# Tethered duct-cleaning robot with air whips

**Who and why**
- Ventilation cleaning contractors need to dry-clean sheet-metal ducts that nobody can crawl through.
- One operator stands at the access hatch, steers by live video and beats the dust loose with compressed air.

**What it must do**
- Work in rectangular ducts from 450 x 250 mm to 700 x 450 mm (width x height), reaching floor, sides and roof. Tool settings may change between passes only.
- Work up to 30 m from the hatch, at 8 m/min or more with its lines in tow.
- Show the duct in both directions of travel, with its own light.
- Clear screw tips standing 15 mm up from the floor between its wheels.
- Carry two whip heads of 0.15 kg each, whips included.

**Limits**
- Mass without tether: 7 kg at most, as one person lets it down into a duct on a line.
- Supply: 24 V, 45 W aboard in steady running.
- Air: 8.6 to 12 bar from a hose with a DN 7.2 quick coupling; G1/4 port on the robot. Rigid air parts must bear a 17 bar test.
- Dry dust, IP54.

**Rough handling**
- 200 N along the duct, on the recovery line or on the trailing lines.
- 100 N from a hand on a whip head without breakage.
- The tool's height setting must hold against 3 N m.

**Business**
- 60 a year. A premium professional tool: reliability and repair count for more than price.
- Built by a small machine shop. No money for moulds or casting patterns; one fitter assembles each robot with hand tools.

The designer's answer:

"Front" below is the end with the whips, which faces the hatch; left and right are as seen from the hatch. The robot drives away from the hatch, and whips and lines trail.

**1. What 30 m of lines asks of the drive**

I estimate the drag at 19 N for the hose and 9 N for the tether, 28 N in all. The robot is nominally 5 kg; for traction and tipping I take a heavier 5.9 kg with both heads. Rubber on sheet metal at a friction of 0.65 then grips with 5.9 x 9.81 x 0.65 = 38 N. The drag needs a friction of at least 0.48, or 0.57 at 5 kg, so grip on dusty sheet is to be measured.

**2. Four wheels, each with its own motor**

- One motor per side with a chain would need 19 N x 0.043 m = 0.82 N m at slip. That asks for a larger gearmotor, plus sprockets and a tensioner.
- Four 25 mm planetary gearmotors, rated 0.67 N m, share the load and steer by skidding. They lie back to back, which sets the body's 118 mm width.
- The front axle carries most weight. In tow the rear tyres give about 8.6 N, so each front drive gives (28 - 8.6)/2 x 0.043 = 0.42 N m. A front tyre slips at about 0.66 N m, only just inside the rating; on grippier sheet the control box must guard the gearbox, with a limit of 0.45 A, or 1 N m, that falls back to 0.3 A after 2 s.
- At 220 degrees/s the 86 mm tyres run at 9.9 m/min.

**3. A wheel drive that spares the gearbox**

A wheel on the motor's 4 mm shaft would put every knock into the gearbox. Each wheel therefore has a stub axle in two bearings, 6803 and 688. The tyre's middle lies only 6 mm beyond the outer bearing's middle.

An Oldham coupling sits at the mouth of the axle's hollow end. It takes 0.2 mm of offset each way and passes torque as a couple. At the 1 N m peak each axle dog presses with about 68 N on 2.8 mm² of the bronze slider, or 24 MPa. Motor plate, coupling and bearing housing come out sideways for repair.

**4. Keeping the tail on the floor**

The arms overhang the front axle, so I hang a steel block of about 1.0 kg behind the rear axle. The centre of mass then lies 45 mm behind the front axle, and the righting moment is 58 N x 0.045 m = 2.6 N m. Without the block it would be about 0.6 N m, and the rear would lift before the tyres slipped.

The tow point matters as much:

- Pulling at the tether plug, 87.5 mm up, gives 38 x 0.0875 = 3.3 N m and tips the robot.
- Pulling at a stud under the floor, 22.5 mm up, gives 0.86 N m. A wire rope runs from this stud to one grip on both lines, which stay slack between grip and robot.

**5. Arms set by hand**

The duct keeps its section during a pass, so powered arms earn little. They would also need more tether poles, and 16 of 17 are used.

- **Tilt.** A slit 7075 block clamps on a fixed 22 mm cross tube and tilts from 0 to 60 degrees. Its toe and back edge meet the lid as stops. Two M4 screws at 0.8 N m should hold 15 N m.
- **Swing.** Both arms turn on one 10 mm 42CrMo4 pin, from 20 to 50 degrees outward. Disc springs press the stack with 1.45 kN; at a friction of 0.23, two faces at 7.5 mm mean radius hold 5 N m. One 4 mm dowel keys the stack and stops both arms.
- **Reach.** With arms out and tilt at 60 degrees, the top corner of a 700 x 450 duct is 265 mm from the head's centre. A straight 305 mm whip reaches 322 mm.

The lower arm rises 14 degrees from its root; the upper one is level.

**6. Air round the joints**

Air through the post would need rotary seals in the dustiest place. Instead the cross tube is the manifold, and two 6 mm hoses loop to the arms. Its ports lean back 45 degrees to keep the loops open as the post tilts.

Passages narrow toward the outlets: lead 44 mm², feed 28, two loops 25, and sixteen 1.1 mm barb bores 15. The barbs therefore meter the air and share it evenly. I expect 960 to 1,340 L/min, to be measured.

**7. Body, eyes and wiring**

- The body is a 6061 tub, 118 x 208 x 38 mm. Its 13 mm sides take the drive spigots and blind threads. The floor is 4 mm under the motors and 10 mm between them, where the board screws end blind.
- Pads on the covers compress 2 mm EPDM gaskets to 1.6 mm. O-rings seal the drive flanges and lamps.
- Each end has a camera between two lamps.
- The tether enters by an M12 socket. One terminal board is to carry a resettable fuse for each motor; the model shows only its sockets yet, without fuses, converters or drivers. Motor and lamp plugs differ, so they can't change places.
- Tool mount, air inlet and tether socket all sit on the lid and lift off with it. A loop in the harness leaves room for this.

**Making, at 60 a year**

- **Milled:** body, lid, end plates, tether housing, air inlet, saddle, pillow and coupling slider; post block and arm roots in 7075. Casting would need patterns.
- **Turned, most of them then drilled or milled:** axles, coupling hubs, wheel hubs, rims, motor plates, bearing housings, cross tube, pin, discs, lances, heads, barbs, bezels, reflectors and tow stud.
- **Sawn and milled:** the S235 counterweight, then zinc plated.
- **Laser-cut:** EPDM gaskets and bronze friction washers.
- **Cut from hose:** arm sleeves.
- **Bought:** gearmotors, bearings, seals, tyres, cameras, LEDs, fittings, quick couplings, whips, ferrules and tether cordset. The terminal board is etched and soldered.

**Assembly**

1. Screw on the tow stud. Slide in each motor with its plate and coupling, then add the housing with axle, bearings and seal.
2. Fit the terminal board, then both end plates, the far one over the counterweight. Plug in the leads.
3. Fit the wired socket and its housing to the lid, plug in the harness and close the lid. Screw the eye bolt down tight on its seal, in thread locker, and add the air inlet.
4. Put the pin up through the post block, slide the block on the cross tube, add saddle and pillow, and screw the mount to the lid.
5. Fit hubs and wheels. The nuts get only 0.6 N m past their inserts' drag, because full torque would stretch the axle ends.
6. Stack the arms on the pin and set the nut.
7. Fit heads, crimped whips and air lines; test for leaks.

**Check against the brief**

| Target | Verdict |
|---|---|
| Smallest duct, 450 x 250 | Met: 191 mm over the axle ends, about 400 mm over the heads with the arms right out, about 190 mm high with the post upright; slack lines take up to 208 mm to the right of the middle |
| Largest duct, 700 x 450 | Reach met; cleaning to be tested |
| 30 m, 8 m/min | About 9.3 m/min expected in tow; to be tested |
| Video and light both ways | Open: a camera and two lamps sit at each end, but their converters and drivers are still to be added to the terminal board; whips and lines cross part of the view toward the hatch, so that picture is to be judged in a duct |
| 15 mm screw tips | Met: 19 mm under the tow stud; the rope and lines trailing on the floor can still catch on them. This stays open: rope and grip need a smooth sleeve, which isn't in the model yet |
| Two 0.15 kg heads | Met: with them aboard, 2.6 N m rights the robot against 0.86 N m from the tow line, and the tilt bears 2 N m against 15 expected |
| 7 kg | Met by estimate, 5 to 6 kg; to be weighed |
| 24 V, 45 W | Met: 4 x 0.3 A x 24 V + 14 W = 43 W with every motor at its rating, and at most 33 W in tow at 0.19 A; short peaks exceed it |
| Air connections | Met: DN 7.2 plug on the lead, G1/4 port in the air inlet |
| 17 bar test | To be tested; the hose loops are rated at exactly 17 bar |
| IP54 | To be tested |
| 200 N pulls | Tow stud and recovery eye to be tested. The robot also hangs from this M6 eye on its way into the duct. Screwed down tight, its collar bears on the seal's 11 mm steel ring, and a side pull mainly stretches the thread: 200 N x 16 mm / 5.5 mm = 582 N, or 29 MPa on 20.1 mm², on top of the preload. Loose, it would bend at 200 N x 16 mm / 10.7 mm³ = 300 MPa, where soft A2 stainless yields at 210 MPa, so it is screwed down tight and set in thread locker |
| 100 N on a head | Pin about 325 MPa, so its steel must be specified quenched and tempered; lance spigot 198 MPa, where 7075-T6 yields at about 500; to be tested |
| 3 N m on the height setting | 15 N m expected; to be tested |
| Premium cost level | Not costed; parts and hours are to be priced |
| Reliability and repair | Drives come out sideways; the lives of gearmotors, whips and hose loops are still to be worked out |
| One fitter, hand tools | To be tried on the first build; bearings and dowels need a hand press |

Trade-offs I accept:

- An arm yields to a sideways push above about 21 N at its head and goes to its stop.
- A full 2.7 N m on the clamp screws would put 215 MPa in the block's nose.
- There is no brake or encoder.
- The rear lifts at about 33 degrees downhill toward the whips.

design.py (build123d, millimetres) builds the pieces and their assembly, and ends with product, the parts list, where each made piece names the folder of its shop programs. Its other words: bodies: what moves as one, the first standing still; joins: how the copies of a body hold; joints: a tree, each at 0 in the pose drawn; holds_by: the pair that keeps a setting, or hand, or load; flexible: thin and springy; stops: copies that meet at the end of a range; rolls: how it runs on the floor; cables: drawn only; order: each copy with the way it comes from, and how far; show: about six seconds of the product at work; along: threaded on before the wire is fixed; flexes: a piece that bends as the hinge; yearly: how many are made in a year; spec: the ratings, loads, sizes and flows of such a product; drives: what moves each axis; tools: tool points with their payload. Part 1 of 3:

FILE: design.py
"""Tethered four-wheel duct robot with two air-whip heads. The arms face -y, and there are lamps at both ends."""

import math

from build123d import *


# ---------------------------------------------------------------- standards
PITCH = {2: 0.4, 3: 0.5, 4: 0.7, 5: 0.8, 6: 1, 7: 1, 8: 1.25, 9.73: 0.907, 12: 1, 13.16: 1.337, 16: 1.5}
TAP_DRILL = {2: 1.6, 3: 2.5, 4: 3.3, 5: 4.2, 6: 5, 7: 6, 9.73: 8.8, 12: 11, 13.16: 11.8}
CLEAR = {2: 2.2, 3: 3.4, 4: 4.5, 5: 5.5}
COUNTERBORE = {3: 6, 4: 8, 5: 9.5}
SUNK_HEAD = 2.24  # ISO 10642 head, in thread diameters
G18, G14 = 9.73, 13.16  # ISO 228 pipe threads G1/8 and G1/4
DRILL_POINT = 0.3  # length of a 118 degree point, in diameters
LEAD_IN = 0.3
EDGE_BREAK = 0.3  # on cut edges that a hand meets
SLIP = 0.04  # taken off a spigot
LASER_PLAY = 0.4
LOCATOR_D, LOCATOR_L, LOCATOR_PRESS, LOCATOR_SLIP = 3, 10, 2.98, 3.1  # a locating dowel, its reamed hole and its drilled one
SEAT_DEPTH, SEAT_PLAY = 1, 0.1  # each spacer stands in a shallow seat
SEAL_GROOVE_W, SEAL_GROOVE_DEPTH, CORD = 2, 1.15, 1.5  # face groove for a 1.5 mm O-ring

# ---------------------------------------------------------------- chassis
AXLE_Z = 43
WHEELBASE = 150
BODY_W, BODY_H = 118, 38
BODY_L = 208
FLOOR_T, BAY_W, BAY_L, BAY_R = 4, 92, 192, 6.5
PLINTH_T, PLINTH_TAP, WELL_L = 10, 5.5, 38  # between the motors' wells the floor is thick enough for blind holes
GASKET_T, GASKET_GAP, PAD_H, PAD_PLAY = 2, 1.6, 1, 0.15  # a pad on each cover enters a rebate and presses its gasket (40 Shore A) by 20%
REBATE_DEPTH = PAD_H + GASKET_GAP
LID_GASKET_W, END_GASKET_W = 4, 3.5
WINDOW_W, WINDOW_H, WINDOW_R = 66, 26, 4.5  # for camera and lamp leads
LID_W, LID_T, LID_EDGE, LID_CORNER = 116, 10, 1.5, 2
LID_SCREWS = [(x, y) for x in (-53, 53) for y in (-51, 24, 98)]  # all clear of the tool mount, which lifts off with the lid
LID_SCREW_SINK, LID_TAP = 3.5, 6.5
PLATE_T, PLATE_CORNER, PLATE_EDGE = 12, 1, 0.6
PLATE_SCREWS = [(-51, 0), (51, 0)]
PLATE_SCREW_SINK, PLATE_TAP = 4, 9.5
MID_Y = WHEELBASE / 2
PLINTH_Z = AXLE_Z - BODY_H / 2 + PLINTH_T
DECK_Z = AXLE_Z + BODY_H / 2 + LID_T

# camera and lamps; z runs outward from the face that meets the body
BEZEL_D, BEZEL_PROUD, BEZEL_MOUTH = 17, 1, 12
GLUE_PLAY, BEZEL_SEAT_Z, BEZEL_BORE, BEZEL_LIP = 0.1, 3, 14.4, 1
BEZEL_TOP = PLATE_T + BEZEL_PROUD
BEZEL_OUTSIDE = [(BEZEL_D - 0.6, BEZEL_SEAT_Z), (BEZEL_D - GLUE_PLAY, BEZEL_SEAT_Z + 0.6), (BEZEL_D - GLUE_PLAY, BEZEL_TOP - LEAD_IN), (BEZEL_D - 0.6, BEZEL_TOP)]
BEZEL_INSIDE = [(BEZEL_BORE + 0.4, BEZEL_SEAT_Z), (BEZEL_BORE, BEZEL_SEAT_Z + 0.2), (BEZEL_BORE, BEZEL_TOP - BEZEL_LIP), (BEZEL_MOUTH, BEZEL_TOP - BEZEL_LIP), (BEZEL_MOUTH, BEZEL_TOP - 0.4), (BEZEL_MOUTH + 0.8, BEZEL_TOP)]
LENS_D, LENS_HOLE, LENS_FRONT, GLASS_T = 14, 14.5, 10.5, 1
CAMERA_BOARD, CAMERA_SPACER, CAMERA_SPACER_D, CAMERA_TAP, PCB_T = 22, 6, 4, 5.2, 1.6
CAMERA_SCREWS = [(-9, -9), (9, 9)]
CAMERA_Z = SEAT_DEPTH - PAD_H - CAMERA_SPACER
LAMPS = [(-24, 0), (24, 0)]
LAMP_HEX, LAMP_PROUD, LAMP_THREAD = 14, 2.5, 12
LAMP_TAP, LAMP_POCKET, LAMP_WIRE_HOLE, LAMP_WIRE_X, LAMP_GLASS_D = 6.5, 9, 2.5, 4, 11
LAMP_BACK, LAMP_THROAT = -5, 6  # the reflector ends 2.4 above the LED's board, clear of the leads and their joints
LED_JOINTS, LED_JOINT_H, LAMP_CORE = [(3, -2.7), (3, 2.7)], 0.9, 0.8  # the cores are soldered, and coated with silicone
LAMP_SEAL, LAMP_CORD, LAMP_SEAL_BORE, LAMP_SEAL_L = 10.5, 1, 12.1, 1.5  # an O-ring in the thread's relief
LAMP_SEAL_MOUTH, LAMP_SEAL_CONE = 12.8, 60  # the ring's lead-in, under the hexagon
REFLECTOR_OUTSIDE = [(10.5, LAMP_BACK), (LAMP_THREAD, LAMP_BACK + 0.75), (LAMP_THREAD, 0), (16.2, 0), (16.2, LAMP_PROUD - 0.6), (LAMP_HEX, LAMP_PROUD)]
REFLECTOR_INSIDE = [(LAMP_THROAT, LAMP_BACK), (10, LAMP_PROUD - 1.2), (LAMP_GLASS_D + 0.2, LAMP_PROUD - 1.2), (LAMP_GLASS_D + 0.2, LAMP_PROUD)]
REFLECTOR_RELIEF = (LAMP_SEAL, -LAMP_SEAL_L, 0)  # diameter, from, to

# counterweight: a steel tail between the body and the far end plate, which balances the arms and gives grip; z runs outward from the body
WEIGHT_T, WEIGHT_WAY = 34, 10
WEIGHT_ROOM_W, WEIGHT_ROOM_H, WEIGHT_ROOM_R, WEIGHT_ROOM_DEPTH = 30, 26, 4.5, 14  # for the camera's board

# tow stud: under the floor, on the middle line; z runs down from the floor
TOW_Y, TOW_NECK_D, TOW_NECK_L, TOW_HEAD_D, TOW_H, TOW_TAP, TOW_LINE = 25, 10, 3, 18, 5, 6.2, 1.5
TOW_OUTSIDE = [(TOW_NECK_D, 0), (TOW_NECK_D, TOW_NECK_L), (TOW_HEAD_D - 0.6, TOW_NECK_L), (TOW_HEAD_D, TOW_NECK_L + LEAD_IN), (TOW_HEAD_D, TOW_H - 1), (TOW_HEAD_D - 2, TOW_H)]

# terminal board
BOARD_W, BOARD_L, BOARD_R, BOARD_Y, BOARD_SPACER, BOARD_SPACER_D, BOARD_HOLE = 86, 72, 2, 53, 4, 6, 3.2
BOARD_SCREWS = [(x, y) for x in (-38.5, 38.5) for y in (-31.5, 31.5)]
BOARD_Z = PLINTH_Z - SEAT_DEPTH + BOARD_SPACER
SOCKET_PITCH, SOCKET_HOLE, SOCKET_H, PLUG_H, SOCKET_ROW = 2, 0.75, 6, 8, 30  # JST PH
XH_PITCH, XH_HOLE, XH_SOCKET_H, XH_PLUG_H = 2.5, 1, 7, 9.8  # JST XH, for the motors alone: their plugs and the lamps' can't change places
MOTOR_SOCKETS = [(x, y) for y in (-SOCKET_ROW, SOCKET_ROW) for x in (-13, 13)]
LAMP_SOCKETS = [(x, y) for y in (-SOCKET_ROW, SOCKET_ROW) for x in (-26, 26)]
CAMERA_SOCKETS = [(0, -SOCKET_ROW), (0, SOCKET_ROW)]
TETHER_SOCKET, HARNESS_POLES, HARNESS_D = (0, 0), 16, 4
SOCKETS = [(TETHER_SOCKET, HARNESS_POLES), *((at, 2) for at in LAMP_SOCKETS), *((at, 3) for at in CAMERA_SOCKETS)]

# ---------------------------------------------------------------- wheel drive; z runs outward from the body's side
MOTOR_D, GEARBOX_L, CAN_D, CAN_L, MOTOR_FACE = 25, 22, 24.4, 30, -1
MOTOR_SHAFT, MOTOR_FLAT, MOTOR_FLAT_L, MOTOR_SHAFT_L, MOTOR_BOSS, TERMINAL_R, TERMINAL_L = 4, 3.5, 8, 12, 7, 8.5, 3
MOTOR_PILOT, MOTOR_ROOM = MOTOR_BOSS + 0.02, MOTOR_D + 0.4  # the gearbox is centred by its boss, not by its case
MOTOR_SCREWS = [(0, -8.5), (0, 8.5)]
MOTOR_END = MOTOR_FACE - GEARBOX_L - CAN_L
PILOT_D, PILOT_L, FLANGE_D, FLANGE_PCD, FLANGE_ANGLE, FLANGE_TAP, FLANGE_SEAL = 28, 4, 46, 39, 30, 6, 30
FLANGE_SCREWS = [(a * FLANGE_PCD / 2 * math.cos(math.radians(FLANGE_ANGLE)), b * FLANGE_PCD / 2 * math.sin(math.radians(FLANGE_ANGLE))) for a, b in ((1, 1), (-1, 1), (-1, -1), (1, -1))]
FLANGE_DOWEL = (FLANGE_PCD / 2, 0)  # pressed through the motor plate, it clocks the plate on the body and the housing on the plate
MOTOR_PLATE_T, FLANGE_TOP, BARREL_D, BARREL_TOP, NOSE_D, RING_RELIEF = 4, 7, 30, 15.5, 22, 12
COUPLING_ROOM, MOTOR_SCREW_Z = 24, 1.7  # the motor plate's recess and its floor
FLANGE_DOWEL_DEPTH = LOCATOR_L - FLANGE_TOP + 0.5
AXLE_D, BEARING_D, BEARING_W, BEARING_Z = 8, 16, 5, 13.5  # bearing 688
CUP_D, CUP_BEARING_D, CUP_Z = 17, 26, 6  # bearing 6803, on the axle's cup
BEARING_SEAT, CUP_BEARING_SEAT, AXLE_SEAT, CUP_SEAT, END_PLAY = BEARING_D + 0.01, CUP_BEARING_D + 0.01, AXLE_D + 0.006, CUP_D + 0.006, 0.1  # H7 and k5, all left bare
CUP_BORE, CUP_FLOOR, CUP_SHOULDER_D, COLLAR_D, COLLAR_L = 14, 11.5, 19, 10.5, 0.5
# Oldham coupling: a hub is clamped on the motor's shaft, a slider rides on the hub's two flats, and the axle's two dogs ride in the slider, square to them.
DRIVER_D, DRIVER_Z, DRIVER_FLATS, DRIVER_END = 13, 2.1, 7, MOTOR_FACE + MOTOR_SHAFT_L  # the hub ends flush with the shaft
SET_SCREW, SET_SCREW_L, SET_SCREW_Z, SET_SCREW_TAP = 4, 4, 8, 6  # it bears on the shaft's flat
SLIDER_D, SLIDER_T, SLIDER_Z, SLIDER_SLOT, SLIDER_CORNER, NOTCH_ROOT, DOG_W = 19, 2.5, 3, 14, 1.2, 5.3, 4  # greased; it takes up 0.2 of offset each way
SLIDER_PLAY = 0.1  # taken off the hub's flats and the axle's dogs
LIP_SEAL_D, LIP_SEAL_W, LIP_SEAL_Z = 15, 3, 19.5
HUB_Z, HUB_T, HUB_HEX, HUB_CORNERS, HUB_BORE, HUB_PIN_HOLE = 23, 5, 12, 13.2, 5, 2.05  # 12 mm model-car hexagon
HUB_PIN_Z = HUB_Z + HUB_T / 2
WEB_Z, RIM_Z, RIM_BORE, BEAD_D, LIP_D, LIP_W = (24, 30), (9, 35), 51, 56, 60, 1.5  # 2.2 inch bead seat
RIM_HOLES, RIM_HOLE_D, RIM_HOLE_R, HEX_PLAY, HEX_CORNER = 6, 11, 16.5, 0.1, 1.5
AXLE_END, AXLE_STEP, WASHER_T = 36.3, 29.4, 0.8
HOUSING_END, HOUSING_STEP, HOUSING_STOP = LIP_SEAL_Z + LIP_SEAL_W, BEARING_Z - END_PLAY, BEARING_Z + BEARING_W + END_PLAY
MOTOR_PLATE_OUTSIDE = [(PILOT_D - SLIP - 0.6, -PILOT_L), (PILOT_D - SLIP, LEAD_IN - PILOT_L), (PILOT_D - SLIP, 0), (FLANGE_D - 0.6, 0), (FLANGE_D, LEAD_IN), (FLANGE_D, MOTOR_PLATE_T - LEAD_IN), (FLANGE_D - 0.6, MOTOR_PLATE_T),
                       (CUP_BEARING_D - SLIP, MOTOR_PLATE_T), (CUP_BEARING_D - SLIP, CUP_Z - LEAD_IN), (CUP_BEARING_D - SLIP - 0.6, CUP_Z)]  # its spigot centres the housing and stops the inner bearing
MOTOR_PLATE_INSIDE = [(MOTOR_ROOM + 0.6, -PILOT_L), (MOTOR_ROOM, LEAD_IN - PILOT_L), (MOTOR_ROOM, MOTOR_FACE), (MOTOR_PILOT + 0.6, MOTOR_FACE), (MOTOR_PILOT, MOTOR_FACE + LEAD_IN), (MOTOR_PILOT, MOTOR_SCREW_Z),
                      (COUPLING_ROOM, MOTOR_SCREW_Z), (COUPLING_ROOM, CUP_Z)]
HOUSING_OUTSIDE = [(FLANGE_D - 0.6, MOTOR_PLATE_T), (FLANGE_D, MOTOR_PLATE_T + LEAD_IN), (FLANGE_D, FLANGE_TOP - LEAD_IN), (FLANGE_D - 0.6, FLANGE_TOP), (BARREL_D + 2, FLANGE_TOP), (BARREL_D, FLANGE_TOP + 1),
                   (BARREL_D, BARREL_TOP - 0.5), (BARREL_D - 1, BARREL_TOP), (NOSE_D, BARREL_TOP), (NOSE_D, HOUSING_END - 0.5), (NOSE_D - 1, HOUSING_END)]
HOUSING_INSIDE = [(CUP_BEARING_D + 0.6, MOTOR_PLATE_T), (CUP_BEARING_SEAT, MOTOR_PLATE_T + LEAD_IN), (CUP_BEARING_SEAT, HOUSING_STEP), (BEARING_D + 0.6, HOUSING_STEP), (BEARING_SEAT, HOUSING_STEP + LEAD_IN),
                  (BEARING_SEAT, HOUSING_STOP), (RING_RELIEF, HOUSING_STOP), (RING_RELIEF, LIP_SEAL_Z), (LIP_SEAL_D, LIP_SEAL_Z), (LIP_SEAL_D, HOUSING_END - 0.6), (LIP_SEAL_D + 0.5, HOUSING_END)]
AXLE_OUTSIDE = [(CUP_D - 1.2, SLIDER_Z), (CUP_D - 0.6, SLIDER_Z + LEAD_IN), (CUP_D - 0.6, CUP_Z), (CUP_SEAT, CUP_Z + LEAD_IN), (CUP_SEAT, CUP_Z + BEARING_W), (CUP_SHOULDER_D, CUP_Z + BEARING_W),
                (CUP_SHOULDER_D, BEARING_Z - COLLAR_L), (COLLAR_D, BEARING_Z - COLLAR_L), (COLLAR_D, BEARING_Z), (AXLE_SEAT, BEARING_Z), (AXLE_SEAT, HUB_Z - 0.8), (AXLE_D - 0.8, HUB_Z),
                (HUB_BORE - SLIP, HUB_Z), (HUB_BORE - SLIP, AXLE_STEP - LEAD_IN), (HUB_BORE - 0.6, AXLE_STEP), (4, AXLE_STEP), (4, AXLE_END - 0.5), (3, AXLE_END)]
AXLE_INSIDE = [(CUP_BORE, SLIDER_Z), (CUP_BORE, CUP_FLOOR), (0, CUP_FLOOR), (0, AXLE_END)]
DRIVER_OUTSIDE = [(DRIVER_D - 0.4, DRIVER_Z), (DRIVER_D, DRIVER_Z + 0.2), (DRIVER_D, DRIVER_END - LEAD_IN), (DRIVER_D - 0.6, DRIVER_END)]
DRIVER_INSIDE = [(MOTOR_SHAFT + 0.6, DRIVER_Z), (MOTOR_SHAFT, DRIVER_Z + LEAD_IN), (MOTOR_SHAFT, DRIVER_END)]
AXLE_RELIEF = (3, AXLE_STEP, AXLE_STEP + 1.2)
HUB_OUTSIDE = [(HUB_HEX - 0.4, HUB_Z), (HUB_CORNERS, HUB_Z + 0.5), (HUB_CORNERS, HUB_Z + HUB_T - 0.5), (HUB_HEX - 0.4, HUB_Z + HUB_T)]
HUB_INSIDE = [(HUB_BORE + 0.6, HUB_Z), (HUB_BORE, HUB_Z + LEAD_IN), (HUB_BORE, HUB_Z + HUB_T)]
RIM_OUTSIDE = [(LIP_D - 1, RIM_Z[0]), (LIP_D, RIM_Z[0] + 0.5), (LIP_D, RIM_Z[1] - 0.5), (LIP_D - 1, RIM_Z[1])]
RIM_INSIDE = [(RIM_BORE + 1, RIM_Z[0]), (RIM_BORE, RIM_Z[0] + 0.5), (RIM_BORE, WEB_Z[0]), (HUB_BORE, WEB_Z[0]), (HUB_BORE, WEB_Z[1]), (RIM_BORE, WEB_Z[1]), (RIM_BORE, RIM_Z[1] - 0.5), (RIM_BORE + 1, RIM_Z[1])]
RIM_WELL = (BEAD_D, RIM_Z[0] + LIP_W, RIM_Z[1] - LIP_W)
TYRE_MID, TYRE_R, TREAD_R, SHOULDER_R, SIDEWALL_R, TYRE_HALF, TYRE_WALL = sum(RIM_Z) / 2, AXLE_Z, 40.6, 37.4, 33.5, 13.8, 2
TREAD = [(SHOULDER_R, TYRE_HALF - 1.4), (TREAD_R - 0.9, 7.7), (TREAD_R, 2.6)]  # radius, and distance from the middle
KNOBS, KNOB_D, KNOB_H = 26, 4.2, 3.4
KNOB_ROWS = [(0, 0, 0, 0), (5, 0.4, 10, 0.5), (-5, 0.4, -10, 0.5), (9.6, 1.9, 26, 0), (-9.6, 1.9, -26, 0)]  # across, drop, lean, stagger

# ---------------------------------------------------------------- deck fittings
FOOT_T, PILLOW_FOOT_T, FOOT_TAP = 10, 14, 7.1
FOOT_X, FOOT_Y, FOOT_SCREW_Y, FOOT_DOWEL_Y = 48.5, (-12.5, 34), (20, 29), 13.5  # y from the cross tube's axis
FOOT_DOWEL_PROUD = 4  # the dowels are pressed into the lid
FOOT_DOWEL_DEPTH, LID_DOWEL_DEPTH = FOOT_DOWEL_PROUD + 0.5, LOCATOR_L - FOOT_DOWEL_PROUD + 1
TURRET_W, TURRET_H, TURRET_EDGE, TURRET_AXIS = 58, 28, 5, 15.5
TURRET_L, TURRET_Y, TURRET_WALL, TURRET_RIM, TURRET_PAD_R = 46, 60, 4, 1.5, 4
TURRET_ROOM_W, TURRET_ROOM_L, TURRET_ROOM_R, TURRET_ROOM_H = TURRET_W - 2 * TURRET_WALL, 30, 4.5, 26  # the wired socket goes in from below
HARNESS_SLOT, TURRET_SINK, TURRET_SCREW_TAP = (36, 12, 4.5), 4, 7  # the slot in the lid passes the harness's plug
TURRET_SCREWS = [(0, -18), (0, 18)]
M12_MOUNT, M12_HOLE, M12_TAIL, M12_CUPS, M12_FACE, M12_FLOOR = 16, 16.2, 9, 4, 10, 1  # M12 socket, rear mounted by an M16 x 1.5 nut; along it, from its seat
M12_FLANGE_D, M12_FLANGE_T, M12_NUT, M12_NUT_T = 20, 3, 19, 3
PLUG_NUT, PLUG_BODY, PLUG_FLUTES, TETHER_D = (M12_FACE + 0.5, 20), (20, 80), 8, 6.5
INLET_W, INLET_L, INLET_H, INLET_AT, INLET_AXIS, INLET_CORNER = 30, 38, 23, (15, 106), 10.5, 2  # the air comes in from the right, beside the tether
INLET_SCREWS, INLET_TAP, INLET_DRILL, FEED_PORT_X, PORT_TAP = [(0, -13), (0, 13)], 10, 23, -3, 7.5
INLET_DOWELS = [(10, -13), (10, 13)]
EYE_AT, EYE_OUTER, EYE_INNER, EYE_H = (-21, 160), 28, 16, 29  # for the line on which it is let down into a duct and lifted out
EYE_THREAD_L, EYE_SEAL_T = 13, 1

# ---------------------------------------------------------------- cross tube and post; origin on the tube's axis
TUBE_Y, TUBE_H, TUBE_D, TUBE_LEFT = -14, 16.5, 22, -66
TUBE_Z = DECK_Z + TUBE_H
PILLOW_W, PILLOW_R, SADDLE_W, JOURNAL_D = 9, 12.5, 26, 16
TUBE_SHOULDER, TUBE_RIGHT = FOOT_X - PILLOW_W / 2, FOOT_X + PILLOW_W / 2
TUBE_OUTSIDE = [(TUBE_D - SLIP - 1.6, TUBE_LEFT), (TUBE_D - SLIP, TUBE_LEFT + 0.8), (TUBE_D - SLIP, TUBE_SHOULDER - 0.4), (TUBE_D - SLIP - 0.8, TUBE_SHOULDER), (JOURNAL_D - SLIP, TUBE_SHOULDER), (JOURNAL_D - SLIP, TUBE_RIGHT - 0.4), (JOURNAL_D - SLIP - 0.8, TUBE_RIGHT)]
TUBE_PORTS, PORT_FACE_D, TUBE_PORT_R = (-27, 27), 11, 9.4  # each port's face is sunk until it is a whole circle, 2 wider than the fitting's hexagon
ARM_PORT, PORT_LEAN = 7, 45  # M7; the tube's ports lean back, so that the loops stay open as the post tilts
TUBE_BORE_END, TUBE_END_TAP, TUBE_SCREWS, TUBE_SCREW_TAP, TUBE_SCREW_SINK = -30, 7.5, (-7, 7), 7.8, 0.2  # the tube is the air manifold
POST_FRONT, POST_NOSE_R, POST_HALF, POST_BACK, POST_FLANK, POST_TOP, POST_EDGE = 15, 8, 16, 21, 30, 15.5, 0.6
TILT_RANGE = 60
POST_FOOT, POST_TOE, HEEL_R, HEEL_ANGLE = TUBE_H - 0.1, 9, TUBE_H - 0.6, TILT_RANGE - 2  # the heel clears the lid by 0.6; only the toe and the back edge meet it, as stops
SLIT_Z, SLIT_W, CLAMP_SEAT_Z, CLAMP_SINK_D = 5.5, 1.2, 11.5, 7.5
CLAMP_SCREWS = [(-10.5, 15.8), (10.5, 15.8)]
_flank, _slope = math.radians(POST_FLANK), math.radians(HEEL_ANGLE)
_apex = POST_NOSE_R - POST_FRONT - POST_NOSE_R / math.sin(_flank)
_waist = _apex + POST_HALF / math.tan(_flank)
POST_PLAN = [(0, _apex, POST_NOSE_R), (POST_HALF, _waist, 3), (POST_HALF, POST_BACK, 2), (-POST_HALF, POST_BACK, 2), (-POST_HALF, _waist, 3)]  # x, y, corner radius
_heel = HEEL_R * math.tan(_slope / 2)
POST_SIDE = [(-POST_FRONT - 2, -POST_FOOT, 0), (-POST_TOE, -POST_FOOT, 0), (-POST_TOE, -HEEL_R, 0), (_heel, -HEEL_R, HEEL_R), (POST_BACK + 2, (POST_BACK + 2 - _heel) * math.tan(_slope) - HEEL_R, 0)]
SPACER_D, BOSS_TOP, FRICTION_T, SPACER_T, CAP_D, RING_T, CAP_T, POST_NUT_H, PIN_END = 19, 23.5, 1, 6, 23, 5, 4.7, 11.4, 88.5
PIN_D, PIN_HOLE, PIN_HEAD_D, PIN_WAY, PIN_FOOT_Z, PIN_SEAT_Z, PIN_NECK_Z = 10, 10.1, 14.6, 15, 11.3, 13.3, 73  # the pin goes up through the block
PIN_THREAD, PIN_SHANK = 8, PIN_D - SLIP - 0.01  # ground under size by its zinc
PIN_OUTSIDE = [(PIN_HEAD_D - 0.6, PIN_FOOT_Z), (PIN_HEAD_D, PIN_FOOT_Z + LEAD_IN), (PIN_HEAD_D, PIN_SEAT_Z), (PIN_SHANK, PIN_SEAT_Z), (PIN_SHANK, PIN_NECK_Z - 0.5), (PIN_SHANK - 1, PIN_NECK_Z),
               (PIN_THREAD, PIN_NECK_Z), (PIN_THREAD, PIN_END - 0.8), (PIN_THREAD - 1.6, PIN_END)]
PIN_RELIEF = (6.2, PIN_NECK_Z, PIN_NECK_Z + 2)
DOWEL_D, DOWEL_L, DOWEL_R, DOWEL_Z, KEYWAY_W = 4, 55, PIN_D / 2, PIN_SEAT_Z + 0.6, 4.1  # a round key, half in the pin: it keys block, spacer and ring, and stops the arms
DOWEL_BED = DOWEL_D + 0.06  # it is glued in its groove
SPRINGS, SPRING_OD, SPRING_ID, SPRING_T, SPRING_CONE, CAP_GAP = 2, 20, 10.2, 0.8, 0.15, 0.3  # DIN 2093 B 20, nested; the cone is 0.55 high when free

# ---------------------------------------------------------------- arms
ROOT_D, ROOT_T, ROOT_L, ROOT_TAIL, ROOT_FACE_D = 20, 16, 42, 12, 25
ARM_YAW, ARM_CRANK = 35, 14  # the lower arm rises from its root
ARM_SWING = 15  # each way
SPIGOT_D, SPIGOT_L, SOCKET_DEPTH, CROSS_PIN_D, CROSS_PIN_AT = 10, 13.5, 14.5, 3, 7
LOWER_Z = BOSS_TOP + FRICTION_T + ROOT_T / 2
SPACER_Z = LOWER_Z + ROOT_T / 2 + FRICTION_T
UPPER_Z = SPACER_Z + SPACER_T + FRICTION_T + ROOT_T / 2
RING_Z = UPPER_Z + ROOT_T / 2 + FRICTION_T
CAP_Z = RING_Z + RING_T + CAP_GAP
LANCE_D, LANCE_L, LANCE_PORT, SLEEVE_D, TIE_AT, TIE_TAIL_LEAN = 20, 130, 40, 23, (3, 126), 50
LANCE_BORE, LANCE_PORT_R, PIPE_TAP, PIPE_DRILL = 8, 8, 11, 80  # the bore narrows before the port, which has a whole face and 4 of wall under it
LANCE_BORE_END = LANCE_PORT - 4
LANCE_OUTSIDE = [(SPIGOT_D - SLIP - 1, -SPIGOT_L), (SPIGOT_D - SLIP, 0.5 - SPIGOT_L), (SPIGOT_D - SLIP, 0), (LANCE_D - 0.8, 0), (LANCE_D, 0.4), (LANCE_D, LANCE_L - 0.4), (LANCE_D - 0.8, LANCE_L)]
SLEEVE_Z, SLEEVE_BORE = (0.5, LANCE_L), LANCE_D - 1  # hose, stretched over the lance
SEAL_RING_T, COUPLING_L = 1.5, 38
HEAD_Z = LANCE_L + SEAL_RING_T + COUPLING_L
HEAD_D, HEAD_BASE, HEAD_NECK, DOME_R, DOME_Z, HEAD_GROOVE = 40, 13, 37, 19, 23, (38, 6, 7.5)
DOME_START = DOME_Z - math.sqrt(DOME_R ** 2 - (HEAD_NECK / 2) ** 2)
HEAD_OUTSIDE = [(HEAD_D - 2, 0), (HEAD_D, 1), (HEAD_D, HEAD_BASE - 0.5), (HEAD_NECK, HEAD_BASE + 1), (HEAD_NECK, DOME_START)]
CHAMBER_END, RING_RECESS, OUTLET_SINK_D, OUTLET_SEAT_R, OUTLET_TAP, OUTLET_END_R = 26, 18.2, 10, 14, 7.8, 5  # a 6 mm box spanner enters the outlets
OUTLET_SINK = DOME_R - OUTLET_SEAT_R - DRILL_POINT * (OUTLET_SINK_D - 5)  # the barb seals on the drill's cone
OUTLETS = [(35, 45 + 90 * k) for k in range(4)] + [(80, 90 * k) for k in range(4)]  # degrees from the axis, and round it
HEAD_CLOCK = (15, 45)
BARB_HEX, BARB_HEX_H, BARB_THREAD_L, BARB_L, BARB_BORE, BARB_INLET = 6, 2.8, 6.5, 9, 1.1, 2  # the bore meters the air, so that all whips get the same
BARB_OUTSIDE = [(4, -BARB_THREAD_L), (5, 0.5 - BARB_THREAD_L), (5, 0), (7, 2 * DRILL_POINT), (7, BARB_HEX_H - 0.3), (BARB_HEX, BARB_HEX_H), (2.8, BARB_HEX_H), (2.8, 6), (2.1, BARB_L)]
BARB_RELIEF, BARB_NECK = (4, -1.2, 0), (2.4, BARB_HEX_H, 5.6)
FERRULE_D, FERRULE_BORE, FERRULE_END, FERRULE_LIP = 4.8, 3.9, 8.5, 0.4  # as crimped: its lip locks in the barb's neck, and it presses the whip in behind the barb
WHIP_START = BARB_HEX_H + FERRULE_LIP
WHIP_D, WHIP_BORE, WHIP_L, WHIP_STRAIGHT, WHIP_THRASH = 4, 2, 305, 8.5, 45
WHIP_LIFTS = (-1, -1, -1, -1, 1, -1, 1, -1, 1, 1, -1, 1, 1, 1, -1, -1)
WHIP_STATIONS = (0.09, 0.2, 0.35, 0.5, 0.65, 0.8, 1)  # shares of its length at which its bends change
WHIP_WAYS = [
    [(-176, -226, 151), (-198, -234, 131), (-216, -240, 89), (-231, -246, 40), (-252, -243, 8), (-277, -241, 4), (-361, -232, 4)],
    [(-173, -236, 124), (-192, -252, 98), (-204, -268, 48), (-228, -276, 8), (-252, -284, 4), (-353, -320, 4)],
    [(-135, -252, 130), (-138, -272, 110), (-151, -288, 84), (-159, -297, 54), (-178, -319, 8), (-194, -338, 4), (-259, -416, 4)],
    [(-154, -250, 162), (-171, -270, 148), (-188, -286, 111), (-206, -296, 55), (-230, -313, 8), (-250, -328, 4), (-295, -362, 4)],
    [(-140, -218, 181), (-124, -244, 168), (-106, -268, 136), (-94, -284, 95), (-85, -294, 57), (-66, -317, 8), (-51, -337, 4), (-30, -364, 4)],
    [(-174, -187, 122), (-180, -184, 83), (-175, -190, 48), (-165, -204, 23), (-145, -209, 8), (-121, -216, 4), (-10, -250, 4)],
    [(-119, -222, 106), (-96, -232, 94), (-85, -240, 71), (-81, -247, 40), (-66, -262, 8), (-48, -280, 4), (38, -367, 4)],
    [(-87, -252, 136), (-47, -288, 113), (-23, -312, 91), (-14, -328, 68), (5, -351, 8), (21, -370, 4), (41, -395, 4)],
    [(130, -254, 161), (141, -280, 154), (166, -302, 133), (185, -316, 80), (209, -333, 8), (229, -348, 4), (257, -369, 4)],
    [(156, -240, 151), (174, -256, 121), (186, -268, 66), (207, -289, 8), (224, -306, 4), (287, -369, 4)],
    [(173, -218, 179), (200, -226, 166), (220, -234, 119), (228, -240, 58), (252, -258, 8), (272, -273, 4), (309, -301, 4)],
    [(152, -232, 195), (175, -254, 190), (201, -272, 151), (218, -284, 85), (242, -301, 8), (262, -315, 4), (279, -327, 4)],
    [(112, -224, 201), (124, -244, 217), (155, -268, 216), (195, -290, 183), (226, -304, 121), (253, -316, 8)],
    [(122, -234, 134), (135, -250, 115), (138, -263, 89), (124, -276, 55), (119, -305, 8), (115, -330, 4), (101, -426, 4)],
    [(169, -195, 129), (189, -194, 92), (200, -198, 45), (223, -206, 8), (246, -215, 4), (349, -252, 4)],
    [(163, -178, 196), (193, -160, 195), (221, -146, 155), (233, -140, 88), (259, -126, 8), (282, -115, 4), (300, -106, 4)],
]
AIR_LINE, FEED_LINE = 6, 8
SUPPLY_LINE, LEAD_ASIDE = 10, 2.5  # the lead from the hose's quick plug to the inlet runs under the tether, a little to its right
LINE_BORE = {AIR_LINE: 4, FEED_LINE: 6, SUPPLY_LINE: 7.5}
PUSH_IN = {AIR_LINE: (10.5, 12, 6, 20), FEED_LINE: (13, 15, 7, 22), SUPPLY_LINE: (16, 17)}  # by line: a fitting's diameter and length, an elbow's axis and reach
ARM_STUD_H, FITTING_STUD_H, FEED_ELBOW_LEAN, ARM_ELBOW_TURNS = 9.5, 3, 40, (0, 12)
STUDS = {ARM_PORT: (5, 9, AIR_LINE), G18: (6, 13, FEED_LINE), G14: (7, 17, SUPPLY_LINE)}  # by thread: its length, the hexagon and the line, whose bore it has
INLET_ELBOW_TURN = 35  # from straight ahead, toward the cross tube's end
STUD_NECK, STUD_NECK_L = 0.4, 2.5  # in the fitting's body; it is that much thinner than the line

# ---------------------------------------------------------------- tether and air lead on the floor; one wire-mesh grip holds both
GRIP_AT, GRIP_D, GRIP_L = (80, -450), 17, 50  # its end toward the robot; it lies across, as the lines are slack
BIGHT_X, BIGHT_R, TAIL_GAP = 145, 55, 15  # their slack lies in a bight; past the grip they run side by side toward the hatch
PLUG_NUT_L, PLUG_NUT_HEX, PLUG_NIPPLE_L, PLUG_SEAT = 18, 17, 19, 10  # the lead ends in the hose's quick plug
TAIL_X, TAIL_Y = GRIP_AT[0] - GRIP_L - BIGHT_R, GRIP_AT[1] - BIGHT_R

UP, DOWN = (Align.CENTER, Align.CENTER, Align.MIN), (Align.CENTER, Align.CENTER, Align.MAX)


# ================================================================ sketches and hole shapes
def half_section(outside, inside=()):
    """The section of a turned piece, from lists of (diameter, z) that both rise in z."""
    inside = inside or [(0, outside[0][1]), (0, outside[-1][1])]
    with BuildSketch(Plane.XZ) as section:
        Polygon(*[(d / 2, z) for d, z in [*outside, *reversed(inside)]], align=None)
    return section.sketch


def groove(d, z0, z1, out=70):
    return half_section([(out, z0), (out, z1)], [(d, z0), (d, z1)])


def rounded(corners, plane=Plane.XY):
    """A polygon of (x, y, corner radius)."""
    with BuildSketch(plane) as outline:
        Polygon(*[corner[:2] for corner in corners], align=None)
        for x, y, r in corners:
            if r:
                fillet(outline.vertices().sort_by_distance((x, y, 0))[0], r)
    return outline.sketch


def frame(w, h, r, grow=0):
    """The corners of a centred rectangle with round corners, grown all round."""
    return [(a * (w / 2 + grow), b * (h / 2 + grow), r + grow) for a, b in ((-1, -1), (1, -1), (1, 1), (-1, 1))]


def drill_depth(d, depth):
    """How deep a hole is drilled for a thread of that depth."""
    return round(depth + 2 * PITCH[d], 1)


def drilled(d, depth):
    """A blind hole down from z = 0, with the drill's point."""
    with BuildPart() as hole:
        revolve(half_section([(0, -depth - DRILL_POINT * d), (d, -depth), (d, 0)], [(0, 0)]), Axis.Z)
    return hole.part


def tapped(d, depth, drill=None):
    """A tapped hole down from z = 0: the thread at its major diameter, and the tap drill beyond it."""
    with BuildPart() as hole:
        add(drilled(TAP_DRILL[d], drill or drill_depth(d, depth)))
        Cylinder(d / 2, depth, align=DOWN)
    return hole.part


def seal_groove(bore, plane):
    with BuildSketch(plane) as ring:
        Circle((bore + CORD + SEAL_GROOVE_W) / 2)
        Circle((bore + CORD - SEAL_GROOVE_W) / 2, mode=Mode.SUBTRACT)
    return ring.sketch


def hexagon(flats, plane=Plane.XY):
    with BuildSketch(plane) as outline:
        RegularPolygon(flats / 2, 6, major_radius=False, rotation=30)
    return outline.sketch


def side_face(side, y, z=0):
    return Plane((side * BODY_W / 2, y, z), x_dir=(0, side, 0), z_dir=(side, 0, 0))


def end_face(end, y=0, z=0):
    return Plane((0, y + end * BODY_L / 2, z), x_dir=(-end, 0, 0), z_dir=(0, end, 0))


BOARD_HOLES = [(x, BOARD_Y - MID_Y + y) for x, y in BOARD_SCREWS]  # these lists are measured from the body's middle
WELLS = [(0, end * (BAY_L - WELL_L) / 2) for end in (-1, 1)]
TURRET_HOLES = [(x, TURRET_Y - MID_Y + y) for x, y in TURRET_SCREWS]
SADDLE_HOLES, PILLOW_HOLES = ([(x, TUBE_Y - MID_Y + y) for y in FOOT_SCREW_Y] for x in (-FOOT_X, FOOT_X))
INLET_HOLES = [(INLET_AT[0] + x, INLET_AT[1] - MID_Y + y) for x, y in INLET_SCREWS]
FOOT_HOLES = SADDLE_HOLES + PILLOW_HOLES + INLET_HOLES
FOOT_DOWELS = [*((x, TUBE_Y - MID_Y + FOOT_DOWEL_Y) for x in (-FOOT_X, FOOT_X)), *((INLET_AT[0] + x, INLET_AT[1] - MID_Y + y) for x, y in INLET_DOWELS)]
TURRET_HOLE, EYE_HOLE, TOW_HOLE = (0, TURRET_Y - MID_Y), (EYE_AT[0], EYE_AT[1] - MID_Y), (0, TOW_Y - MID_Y)
LID_REBATE, END_REBATE = frame(BAY_W, BAY_L, BAY_R, LID_GASKET_W), frame(WINDOW_W, WINDOW_H, WINDOW_R, END_GASKET_W)
LID_PAD, END_PAD = frame(BAY_W, BAY_L, BAY_R, LID_GASKET_W - PAD_PLAY), frame(WINDOW_W, WINDOW_H, WINDOW_R, END_GASKET_W - PAD_PLAY)
TURRET_PAD, TURRET_REBATE = (frame(TURRET_W - 2 * TURRET_RIM, TURRET_L - 2 * TURRET_RIM, TURRET_PAD_R, grow) for grow in (0, PAD_PLAY))
TURRET_ROOM = frame(TURRET_ROOM_W, TURRET_ROOM_L, TURRET_ROOM_R)
LAMP_WIRE_HOLES = [(x + math.copysign(LAMP_WIRE_X, x), y) for x, y in LAMPS]
WEIGHT_WAYS = [(0, 0), *LAMP_WIRE_HOLES]
PILLOW_SIDE = [(FOOT_Y[0], -TUBE_H, 0), (FOOT_Y[1], -TUBE_H, 0), (FOOT_Y[1], PILLOW_FOOT_T - TUBE_H, 1), (PILLOW_R - 1, PILLOW_FOOT_T - TUBE_H, 0), (FOOT_Y[0], 0, 0)]
SADDLE_SIDE = [(FOOT_Y[0], -TUBE_H, 0), (FOOT_Y[1], -TUBE_H, 0), (FOOT_Y[1], FOOT_T - TUBE_H, 1), (FOOT_Y[0], FOOT_T - TUBE_H, 1)]
PILLOW_FILLET = 3.2


# ================================================================ chassis
def make_body():
    top = Plane.XY.offset(BODY_H / 2)
    with BuildPart() as body:
        Box(BODY_W, BODY_L, BODY_H)
        extrude(rounded(frame(BAY_W, BAY_L, BAY_R), top), PLINTH_T - BODY_H, mode=Mode.SUBTRACT)
        with BuildSketch(top), Locations(*WELLS):
            RectangleRounded(BAY_W, WELL_L, BAY_R)
        extrude(amount=FLOOR_T - BODY_H, mode=Mode.SUBTRACT)
        extrude(rounded(LID_REBATE, top), -REBATE_DEPTH, mode=Mode.SUBTRACT)
        with Locations(top), Locations(*LID_SCREWS):
            add(tapped(3, LID_TAP), mode=Mode.SUBTRACT)
        for end in (-1, 1):
            extrude(rounded(frame(WINDOW_W, WINDOW_H, WINDOW_R), end_face(end)), (BAY_L - BODY_L) / 2 - 1, mode=Mode.SUBTRACT)
            extrude(rounded(END_REBATE, end_face(end)), -REBATE_DEPTH, mode=Mode.SUBTRACT)
            with Locations(end_face(end)), Locations(*PLATE_SCREWS):
                add(tapped(5, PLATE_TAP), mode=Mode.SUBTRACT)
        with Locations(*[side_face(side, y) for side in (-1, 1) for y in (-MID_Y, MID_Y)]):
            CounterSinkHole(PILOT_D / 2, PILOT_D / 2 + LEAD_IN, (BODY_W - BAY_W) / 2 + 1, 90)
            with Locations(*FLANGE_SCREWS):
                add(tapped(3, FLANGE_TAP), mode=Mode.SUBTRACT)
            with Locations(FLANGE_DOWEL):
                add(drilled(LOCATOR_SLIP, FLANGE_DOWEL_DEPTH), mode=Mode.SUBTRACT)
        with Locations(top.offset(PLINTH_T - SEAT_DEPTH - BODY_H)), Locations(*BOARD_HOLES):
            Cylinder((BOARD_SPACER_D + SEAT_PLAY) / 2, SEAT_DEPTH, align=UP, mode=Mode.SUBTRACT)
            add(tapped(3, PLINTH_TAP), mode=Mode.SUBTRACT)
        with Locations(Location((*TOW_HOLE, -BODY_H / 2), (180, 0, 0))):
            add(tapped(4, TOW_TAP), mode=Mode.SUBTRACT)
    return body.part


def make_lid():
    with BuildPart() as lid:
        extrude(rounded(frame(LID_W, BODY_L, LID_CORNER)), LID_T)
        fillet(lid.edges().group_by(Axis.Z)[-1], LID_EDGE)
        extrude(rounded(LID_PAD), -PAD_H)
        chamfer(lid.edges().group_by(Axis.Z)[0], LEAD_IN)
        with Locations(Plane.XY.offset(LID_T)):
            with Locations(*LID_SCREWS):
                CounterBoreHole(CLEAR[3] / 2, COUNTERBORE[3] / 2, LID_SCREW_SINK)
            with Locations(*FOOT_HOLES):
                add(tapped(4, FOOT_TAP), mode=Mode.SUBTRACT)
            with Locations(EYE_HOLE):
                Hole(3)  # M6
            with Locations(*FOOT_DOWELS):
                add(drilled(LOCATOR_PRESS, LID_DOWEL_DEPTH), mode=Mode.SUBTRACT)
        under_turret = Plane((*TURRET_HOLE, LID_T))
        extrude(rounded(TURRET_REBATE, under_turret), -REBATE_DEPTH, mode=Mode.SUBTRACT)
        extrude(rounded(frame(*HARNESS_SLOT), under_turret), -LID_T - PAD_H, mode=Mode.SUBTRACT)
        with Locations(*[Location((x, y, -PAD_H), (180, 0, 0)) for x, y in TURRET_HOLES]):
            CounterBoreHole(CLEAR[3] / 2, COUNTERBORE[3] / 2, TURRET_SINK)
    return lid.part


def make_lid_gasket():
    with BuildPart() as gasket:
        extrude(rounded(LID_PAD), GASKET_T)
        extrude(rounded(frame(BAY_W, BAY_L, BAY_R)), GASKET_T, mode=Mode.SUBTRACT)
    return gasket.part


def make_end_gasket():
    with BuildPart() as gasket:
        extrude(rounded(END_PAD), GASKET_T)
        extrude(rounded(frame(WINDOW_W, WINDOW_H, WINDOW_R)), GASKET_T, mode=Mode.SUBTRACT)
    return gasket.part


def make_end_plate():
    with BuildPart() as plate:
        extrude(rounded(frame(BODY_W, BODY_H, PLATE_CORNER)), PLATE_T)
        chamfer(plate.edges().group_by(Axis.Z)[-1], PLATE_EDGE)
        extrude(rounded(END_PAD), -PAD_H)
        chamfer(plate.edges().group_by(Axis.Z)[0], LEAD_IN)
        with Locations(Plane.XY.offset(PLATE_T)):
            CounterSinkHole(BEZEL_D / 2, BEZEL_D / 2 + LEAD_IN, PLATE_T - BEZEL_SEAT_Z, 90)
            Hole(LENS_HOLE / 2)
            with Locations(*PLATE_SCREWS):
                CounterBoreHole(CLEAR[5] / 2, COUNTERBORE[5] / 2, PLATE_SCREW_SINK)
            with Locations(*LAMPS):  # M12 x 1, with a flat floor that cools the LED
                CounterBoreHole(TAP_DRILL[LAMP_THREAD] / 2, LAMP_THREAD / 2, LAMP_TAP, LAMP_POCKET)
                CounterSinkHole(LAMP_SEAL_BORE / 2, LAMP_SEAL_MOUTH / 2, LAMP_SEAL_L, LAMP_SEAL_CONE)
            with Locations(*LAMP_WIRE_HOLES):
                Hole(LAMP_WIRE_HOLE / 2)
        with Locations(*[Location((x, y, SEAT_DEPTH - PAD_H), (180, 0, 0)) for x, y in CAMERA_SCREWS]):
            Cylinder((CAMERA_SPACER_D + SEAT_PLAY) / 2, SEAT_DEPTH, align=UP, mode=Mode.SUBTRACT)
            add(tapped(2, CAMERA_TAP), mode=Mode.SUBTRACT)
    return plate.part


def make_camera_bezel():
    with BuildPart() as bezel:
        revolve(half_section(BEZEL_OUTSIDE, BEZEL_INSIDE), Axis.Z)
    return bezel.part


def make_lamp_reflector():
    with BuildPart() as reflector:
        revolve(half_section(REFLECTOR_OUTSIDE, REFLECTOR_INSIDE), Axis.Z)
        revolve(groove(*REFLECTOR_RELIEF), Axis.Z, mode=Mode.SUBTRACT)
        extrude(hexagon(LAMP_HEX), PLATE_T, both=True, mode=Mode.INTERSECT)
    return reflector.part


def make_counterweight():
    outer = Plane.XY.offset(WEIGHT_T)
    with BuildPart() as weight:
        Box(BODY_W, BODY_H, WEIGHT_T, align=UP)
        chamfer(weight.edges().filter_by(Axis.Z), EDGE_BREAK)
        extrude(rounded(END_PAD), -PAD_H)
        chamfer(weight.edges().group_by(Axis.Z)[0], LEAD_IN)
        extrude(rounded(END_REBATE, outer), -REBATE_DEPTH, mode=Mode.SUBTRACT)
        extrude(rounded(frame(WEIGHT_ROOM_W, WEIGHT_ROOM_H, WEIGHT_ROOM_R), outer), -WEIGHT_ROOM_DEPTH, mode=Mode.SUBTRACT)
        with Locations(*WEIGHT_WAYS):  # for the leads with their plugs
            Hole(WEIGHT_WAY / 2)
        with Locations(*PLATE_SCREWS):
            Hole(CLEAR[5] / 2)
    return weight.part


def make_tow_stud():
    with BuildPart() as stud:
        revolve(half_section(TOW_OUTSIDE), Axis.Z)
        with Locations((0, 0, TOW_H)):
            CounterSinkHole(CLEAR[4] / 2, SUNK_HEAD * 4 / 2, TOW_H, 90)
    return stud.part


def make_terminal_board():
    with BuildPart() as board:
        with BuildSketch():
            RectangleRounded(BOARD_W, BOARD_L, BOARD_R)
            with Locations(*BOARD_SCREWS):
                Circle(BOARD_HOLE / 2, mode=Mode.SUBTRACT)
            for at, poles in SOCKETS:
                with Locations(at), GridLocations(SOCKET_PITCH, 0, poles, 1):
                    Circle(SOCKET_HOLE / 2, mode=Mode.SUBTRACT)
            with Locations(*MOTOR_SOCKETS), GridLocations(XH_PITCH, 0, 2, 1):
                Circle(XH_HOLE / 2, mode=Mode.SUBTRACT)
        extrude(amount=PCB_T)
    return board.part


def make_tether_housing():
    with BuildPart() as turret:
        Box(TURRET_W, TURRET_L, TURRET_H, align=UP)
        fillet(turret.edges().filter_by(Axis.X).group_by(Axis.Z)[-1], TURRET_EDGE)
        extrude(rounded(TURRET_PAD), -PAD_H)
        chamfer(turret.edges().group_by(Axis.Z)[0], LEAD_IN)
        extrude(rounded(TURRET_ROOM, Plane.XY.offset(-PAD_H)), PAD_H + TURRET_ROOM_H, mode=Mode.SUBTRACT)
        with Locations(Location((0, 0, -PAD_H), (180, 0, 0))), Locations(*TURRET_SCREWS):
            add(tapped(3, TURRET_SCREW_TAP), mode=Mode.SUBTRACT)
        with Locations(Location((TURRET_W / 2, 0, TURRET_AXIS), (0, 90, 0))):  # for the tether socket
            Hole(M12_HOLE / 2, TURRET_WALL + 1)
    return turret.part


def make_housing_gasket():
    with BuildPart() as gasket:
        extrude(rounded(TURRET_PAD), GASKET_T)
        extrude(rounded(TURRET_ROOM), GASKET_T, mode=Mode.SUBTRACT)
        with Locations(*TURRET_SCREWS):
            Hole(CLEAR[3] / 2)
    return gasket.part

def make_air_inlet():
    with BuildPart() as inlet:
        extrude(rounded(frame(INLET_W, INLET_L, INLET_CORNER)), INLET_H)
        with Locations(Plane.XY.offset(INLET_H)), Locations(*INLET_SCREWS):
            CounterBoreHole(CLEAR[4] / 2, COUNTERBORE[4] / 2, INLET_H - FOOT_T)
        with Locations(Location((INLET_W / 2, 0, INLET_AXIS), (0, 90, 0))):
            add(tapped(G14, INLET_TAP, INLET_DRILL), mode=Mode.SUBTRACT)
        with Locations((FEED_PORT_X, 0, INLET_H)):
            add(tapped(G18, PORT_TAP, INLET_H - INLET_AXIS), mode=Mode.SUBTRACT)
        with Locations(*[Location(at, (180, 0, 0)) for at in INLET_DOWELS]):
            add(drilled(LOCATOR_SLIP, FOOT_DOWEL_DEPTH), mode=Mode.SUBTRACT)
    return inlet.part


# ================================================================ wheel drive
def make_motor_plate():
    with BuildPart() as plate:
        revolve(half_section(MOTOR_PLATE_OUTSIDE, MOTOR_PLATE_INSIDE), Axis.Z)
        extrude(seal_groove(FLANGE_SEAL, Plane.XY), SEAL_GROOVE_DEPTH, mode=Mode.SUBTRACT)
        with Locations(*FLANGE_SCREWS):
            Hole(CLEAR[3] / 2)
        with Locations(FLANGE_DOWEL):
            Hole(LOCATOR_PRESS / 2)
        with Locations(Plane.XY.offset(MOTOR_SCREW_Z)), Locations(*MOTOR_SCREWS):  # the heads lie below the coupling
            CounterSinkHole(CLEAR[3] / 2, SUNK_HEAD * 3 / 2, MOTOR_SCREW_Z - MOTOR_FACE, 90)
    return plate.part


def make_bearing_housing():
    with BuildPart() as housing:
        revolve(half_section(HOUSING_OUTSIDE, HOUSING_INSIDE), Axis.Z)
        extrude(seal_groove(FLANGE_SEAL, Plane.XY.offset(MOTOR_PLATE_T)), SEAL_GROOVE_DEPTH, mode=Mode.SUBTRACT)
        with Locations(*FLANGE_SCREWS):
            Hole(CLEAR[3] / 2)
        with Locations(FLANGE_DOWEL):
            Hole(LOCATOR_SLIP / 2)
    return housing.part


def make_coupling_hub():
    with BuildPart() as hub:
        revolve(half_section(DRIVER_OUTSIDE, DRIVER_INSIDE), Axis.Z)
        with Locations((0, 0, SLIDER_Z)), GridLocations(0, DRIVER_FLATS - SLIDER_PLAY + DRIVER_D, 1, 2):  # two flats, which end in the slider's shoulder
            Box(DRIVER_D, DRIVER_D, DRIVER_END, align=UP, mode=Mode.SUBTRACT)
        with Locations(Location((DRIVER_D / 2, 0, SET_SCREW_Z), (0, 90, 0))):
            Cylinder(SET_SCREW / 2, SET_SCREW_TAP, align=DOWN, mode=Mode.SUBTRACT)
    return hub.part


def slider_outline():
    with BuildSketch() as outline:
        Circle(SLIDER_D / 2)
        with GridLocations(0, 2 * NOTCH_ROOT + SLIDER_D, 1, 2):  # notches for the axle's dogs
            RectangleRounded(DOG_W, SLIDER_D, SLIDER_CORNER, mode=Mode.SUBTRACT)
    return outline.sketch


SLIDER_WINDOW = frame(SLIDER_SLOT, DRIVER_FLATS, SLIDER_CORNER)


def make_coupling_slider():
    with BuildPart() as slider:
        extrude(slider_outline(), SLIDER_T)
        extrude(rounded(SLIDER_WINDOW), SLIDER_T, mode=Mode.SUBTRACT)
        chamfer(slider.edges().group_by(Axis.Z)[-1], LEAD_IN)
    return slider.part


def make_axle():
    with BuildPart() as axle:
        revolve(half_section(AXLE_OUTSIDE, AXLE_INSIDE), Axis.Z)
        revolve(groove(*AXLE_RELIEF), Axis.Z, mode=Mode.SUBTRACT)
        with Locations((0, 0, CUP_Z)), GridLocations(DOG_W - SLIDER_PLAY + CUP_D, 0, 2, 1):  # the cup's rim is cut back to two dogs
            Box(CUP_D, CUP_D, CUP_Z, align=DOWN, mode=Mode.SUBTRACT)
        with Locations(Location((0, 0, HUB_PIN_Z), (0, 90, 0))):
            Hole(HUB_PIN_HOLE / 2)
    return axle.part


def make_hub():
    with BuildPart() as hub:
        revolve(half_section(HUB_OUTSIDE, HUB_INSIDE), Axis.Z)
        extrude(hexagon(HUB_HEX), AXLE_END, mode=Mode.INTERSECT)
        with Locations(Location((0, 0, HUB_PIN_Z), (0, 90, 0))):
            Hole(HUB_PIN_HOLE / 2)
    return hub.part


def hub_pocket():
    with BuildSketch(Plane.XY.offset(WEB_Z[0])) as pocket:
        RegularPolygon((HUB_HEX + HEX_PLAY) / 2, 6, major_radius=False, rotation=30)
        fillet(pocket.vertices(), HEX_CORNER)
    return pocket.sketch


def make_rim():
    with BuildPart() as rim:
        revolve(half_section(RIM_OUTSIDE, RIM_INSIDE), Axis.Z)
        revolve(groove(*RIM_WELL), Axis.Z, mode=Mode.SUBTRACT)
        extrude(hub_pocket(), HUB_Z + HUB_T - WEB_Z[0], mode=Mode.SUBTRACT)
        with PolarLocations(RIM_HOLE_R, RIM_HOLES):
            Hole(RIM_HOLE_D / 2)
    return rim.part


# ================================================================ cross tube and post
TUBE_SEATS = [Rot(0, 0, -PORT_LEAN) * Pos(TUBE_PORT_R, 0, z) * Rot(0, 90, 0) for z in TUBE_PORTS]


def make_cross_tube():
    """Along z as it is turned; +x is up on the robot."""
    with BuildPart() as tube:
        revolve(half_section(TUBE_OUTSIDE), Axis.Z)
        with Locations((0, 0, TUBE_RIGHT)):
            add(tapped(G18, TUBE_END_TAP, TUBE_RIGHT - TUBE_BORE_END), mode=Mode.SUBTRACT)
        with Locations(*TUBE_SEATS):
            Cylinder(PORT_FACE_D / 2, TUBE_D, align=UP, mode=Mode.SUBTRACT)
            Cylinder(ARM_PORT / 2, TUBE_PORT_R, align=DOWN, mode=Mode.SUBTRACT)
        with Locations(*[Location((-TUBE_D / 2, 0, z - FOOT_X), (0, -90, 0)) for z in TUBE_SCREWS]):
            add(tapped(4, TUBE_SCREW_TAP), mode=Mode.SUBTRACT)
    return tube.part


def make_saddle():
    with BuildPart() as saddle:
        extrude(rounded(SADDLE_SIDE, Plane.YZ), SADDLE_W / 2, both=True)
        Cylinder(TUBE_D / 2, SADDLE_W, rotation=(0, 90, 0), mode=Mode.SUBTRACT)
        with Locations(*[(0, y, 0) for y in FOOT_SCREW_Y]):
            Hole(CLEAR[4] / 2)
        with Locations(*[Location((x, 0, -TUBE_H), (180, 0, 0)) for x in TUBE_SCREWS]):
            CounterSinkHole(CLEAR[4] / 2, SUNK_HEAD * 4 / 2 + TUBE_SCREW_SINK, TUBE_H, 90)
        with Locations(Location((0, FOOT_DOWEL_Y, -TUBE_H), (180, 0, 0))):
            add(drilled(LOCATOR_SLIP, FOOT_DOWEL_DEPTH), mode=Mode.SUBTRACT)
    return saddle.part


def make_pillow():
    with BuildPart() as pillow:
        with BuildSketch(Plane.YZ) as side:
            Polygon(*[corner[:2] for corner in PILLOW_SIDE], align=None)
            Circle(PILLOW_R)
            for (y, z, _), r in zip(PILLOW_SIDE[2:], (PILLOW_SIDE[2][2], PILLOW_FILLET)):
                fillet(side.vertices().sort_by_distance((y, z, 0))[0], r)
        extrude(amount=PILLOW_W / 2, both=True)
        with Locations(Location((-PILLOW_W / 2, 0, 0), (0, -90, 0))):
            CounterSinkHole(JOURNAL_D / 2, JOURNAL_D / 2 + LEAD_IN, PILLOW_W, 90)
        with Locations(*[(0, y, 0) for y in FOOT_SCREW_Y]):
            Hole(CLEAR[4] / 2)
        with Locations(Location((0, FOOT_DOWEL_Y, -TUBE_H), (180, 0, 0))):
            add(drilled(LOCATOR_SLIP, FOOT_DOWEL_DEPTH), mode=Mode.SUBTRACT)
    return pillow.part


def keyway(width, plane=Plane.XY):
    """The notch in a bore that the stop dowel lies in."""
    with BuildSketch(plane) as notch:
        with Locations((0, DOWEL_R / 2)):
            SlotCenterToCenter(DOWEL_R, width, rotation=90)
    return notch.sketch


def make_post_block():
    with BuildPart() as block:
        extrude(rounded(POST_PLAN, Plane.XY.offset(-POST_FOOT)), POST_FOOT + POST_TOP)
        chamfer(block.edges().group_by(Axis.Z)[-1], POST_EDGE)
        extrude(rounded([*POST_SIDE, (POST_SIDE[-1][0], BOSS_TOP, 0), (POST_SIDE[0][0], BOSS_TOP, 0)], Plane.YZ), POST_BACK, both=True, mode=Mode.INTERSECT)
        Cylinder(SPACER_D / 2, BOSS_TOP, align=UP)
        Cylinder(TUBE_D / 2, 3 * POST_HALF, rotation=(0, 90, 0), mode=Mode.SUBTRACT)
        with Locations((0, 0, SLIT_Z)):
            Box(3 * POST_HALF, 2 * POST_BACK, SLIT_W, align=(Align.CENTER, Align.MIN, Align.MIN), mode=Mode.SUBTRACT)
        with Locations(*[(x, y, SLIT_Z) for x, y in CLAMP_SCREWS]):
            Cylinder(2, 2 * POST_FOOT, align=DOWN, mode=Mode.SUBTRACT)  # M4
            Cylinder(CLEAR[4] / 2, POST_TOP, align=UP, mode=Mode.SUBTRACT)
        with Locations(*[(x, y, CLAMP_SEAT_Z) for x, y in CLAMP_SCREWS]):
            Cylinder(CLAMP_SINK_D / 2, POST_TOP, align=UP, mode=Mode.SUBTRACT)
        with Locations(Location((0, 0, PIN_SEAT_Z), (180, 0, 0))):
            Cylinder(PIN_WAY / 2, POST_FOOT + PIN_SEAT_Z, align=UP, mode=Mode.SUBTRACT)
            CounterSinkHole(PIN_D / 2, PIN_D / 2 + LEAD_IN, BOSS_TOP, 90)
        extrude(keyway(KEYWAY_W), BOSS_TOP, mode=Mode.SUBTRACT)
    return block.part
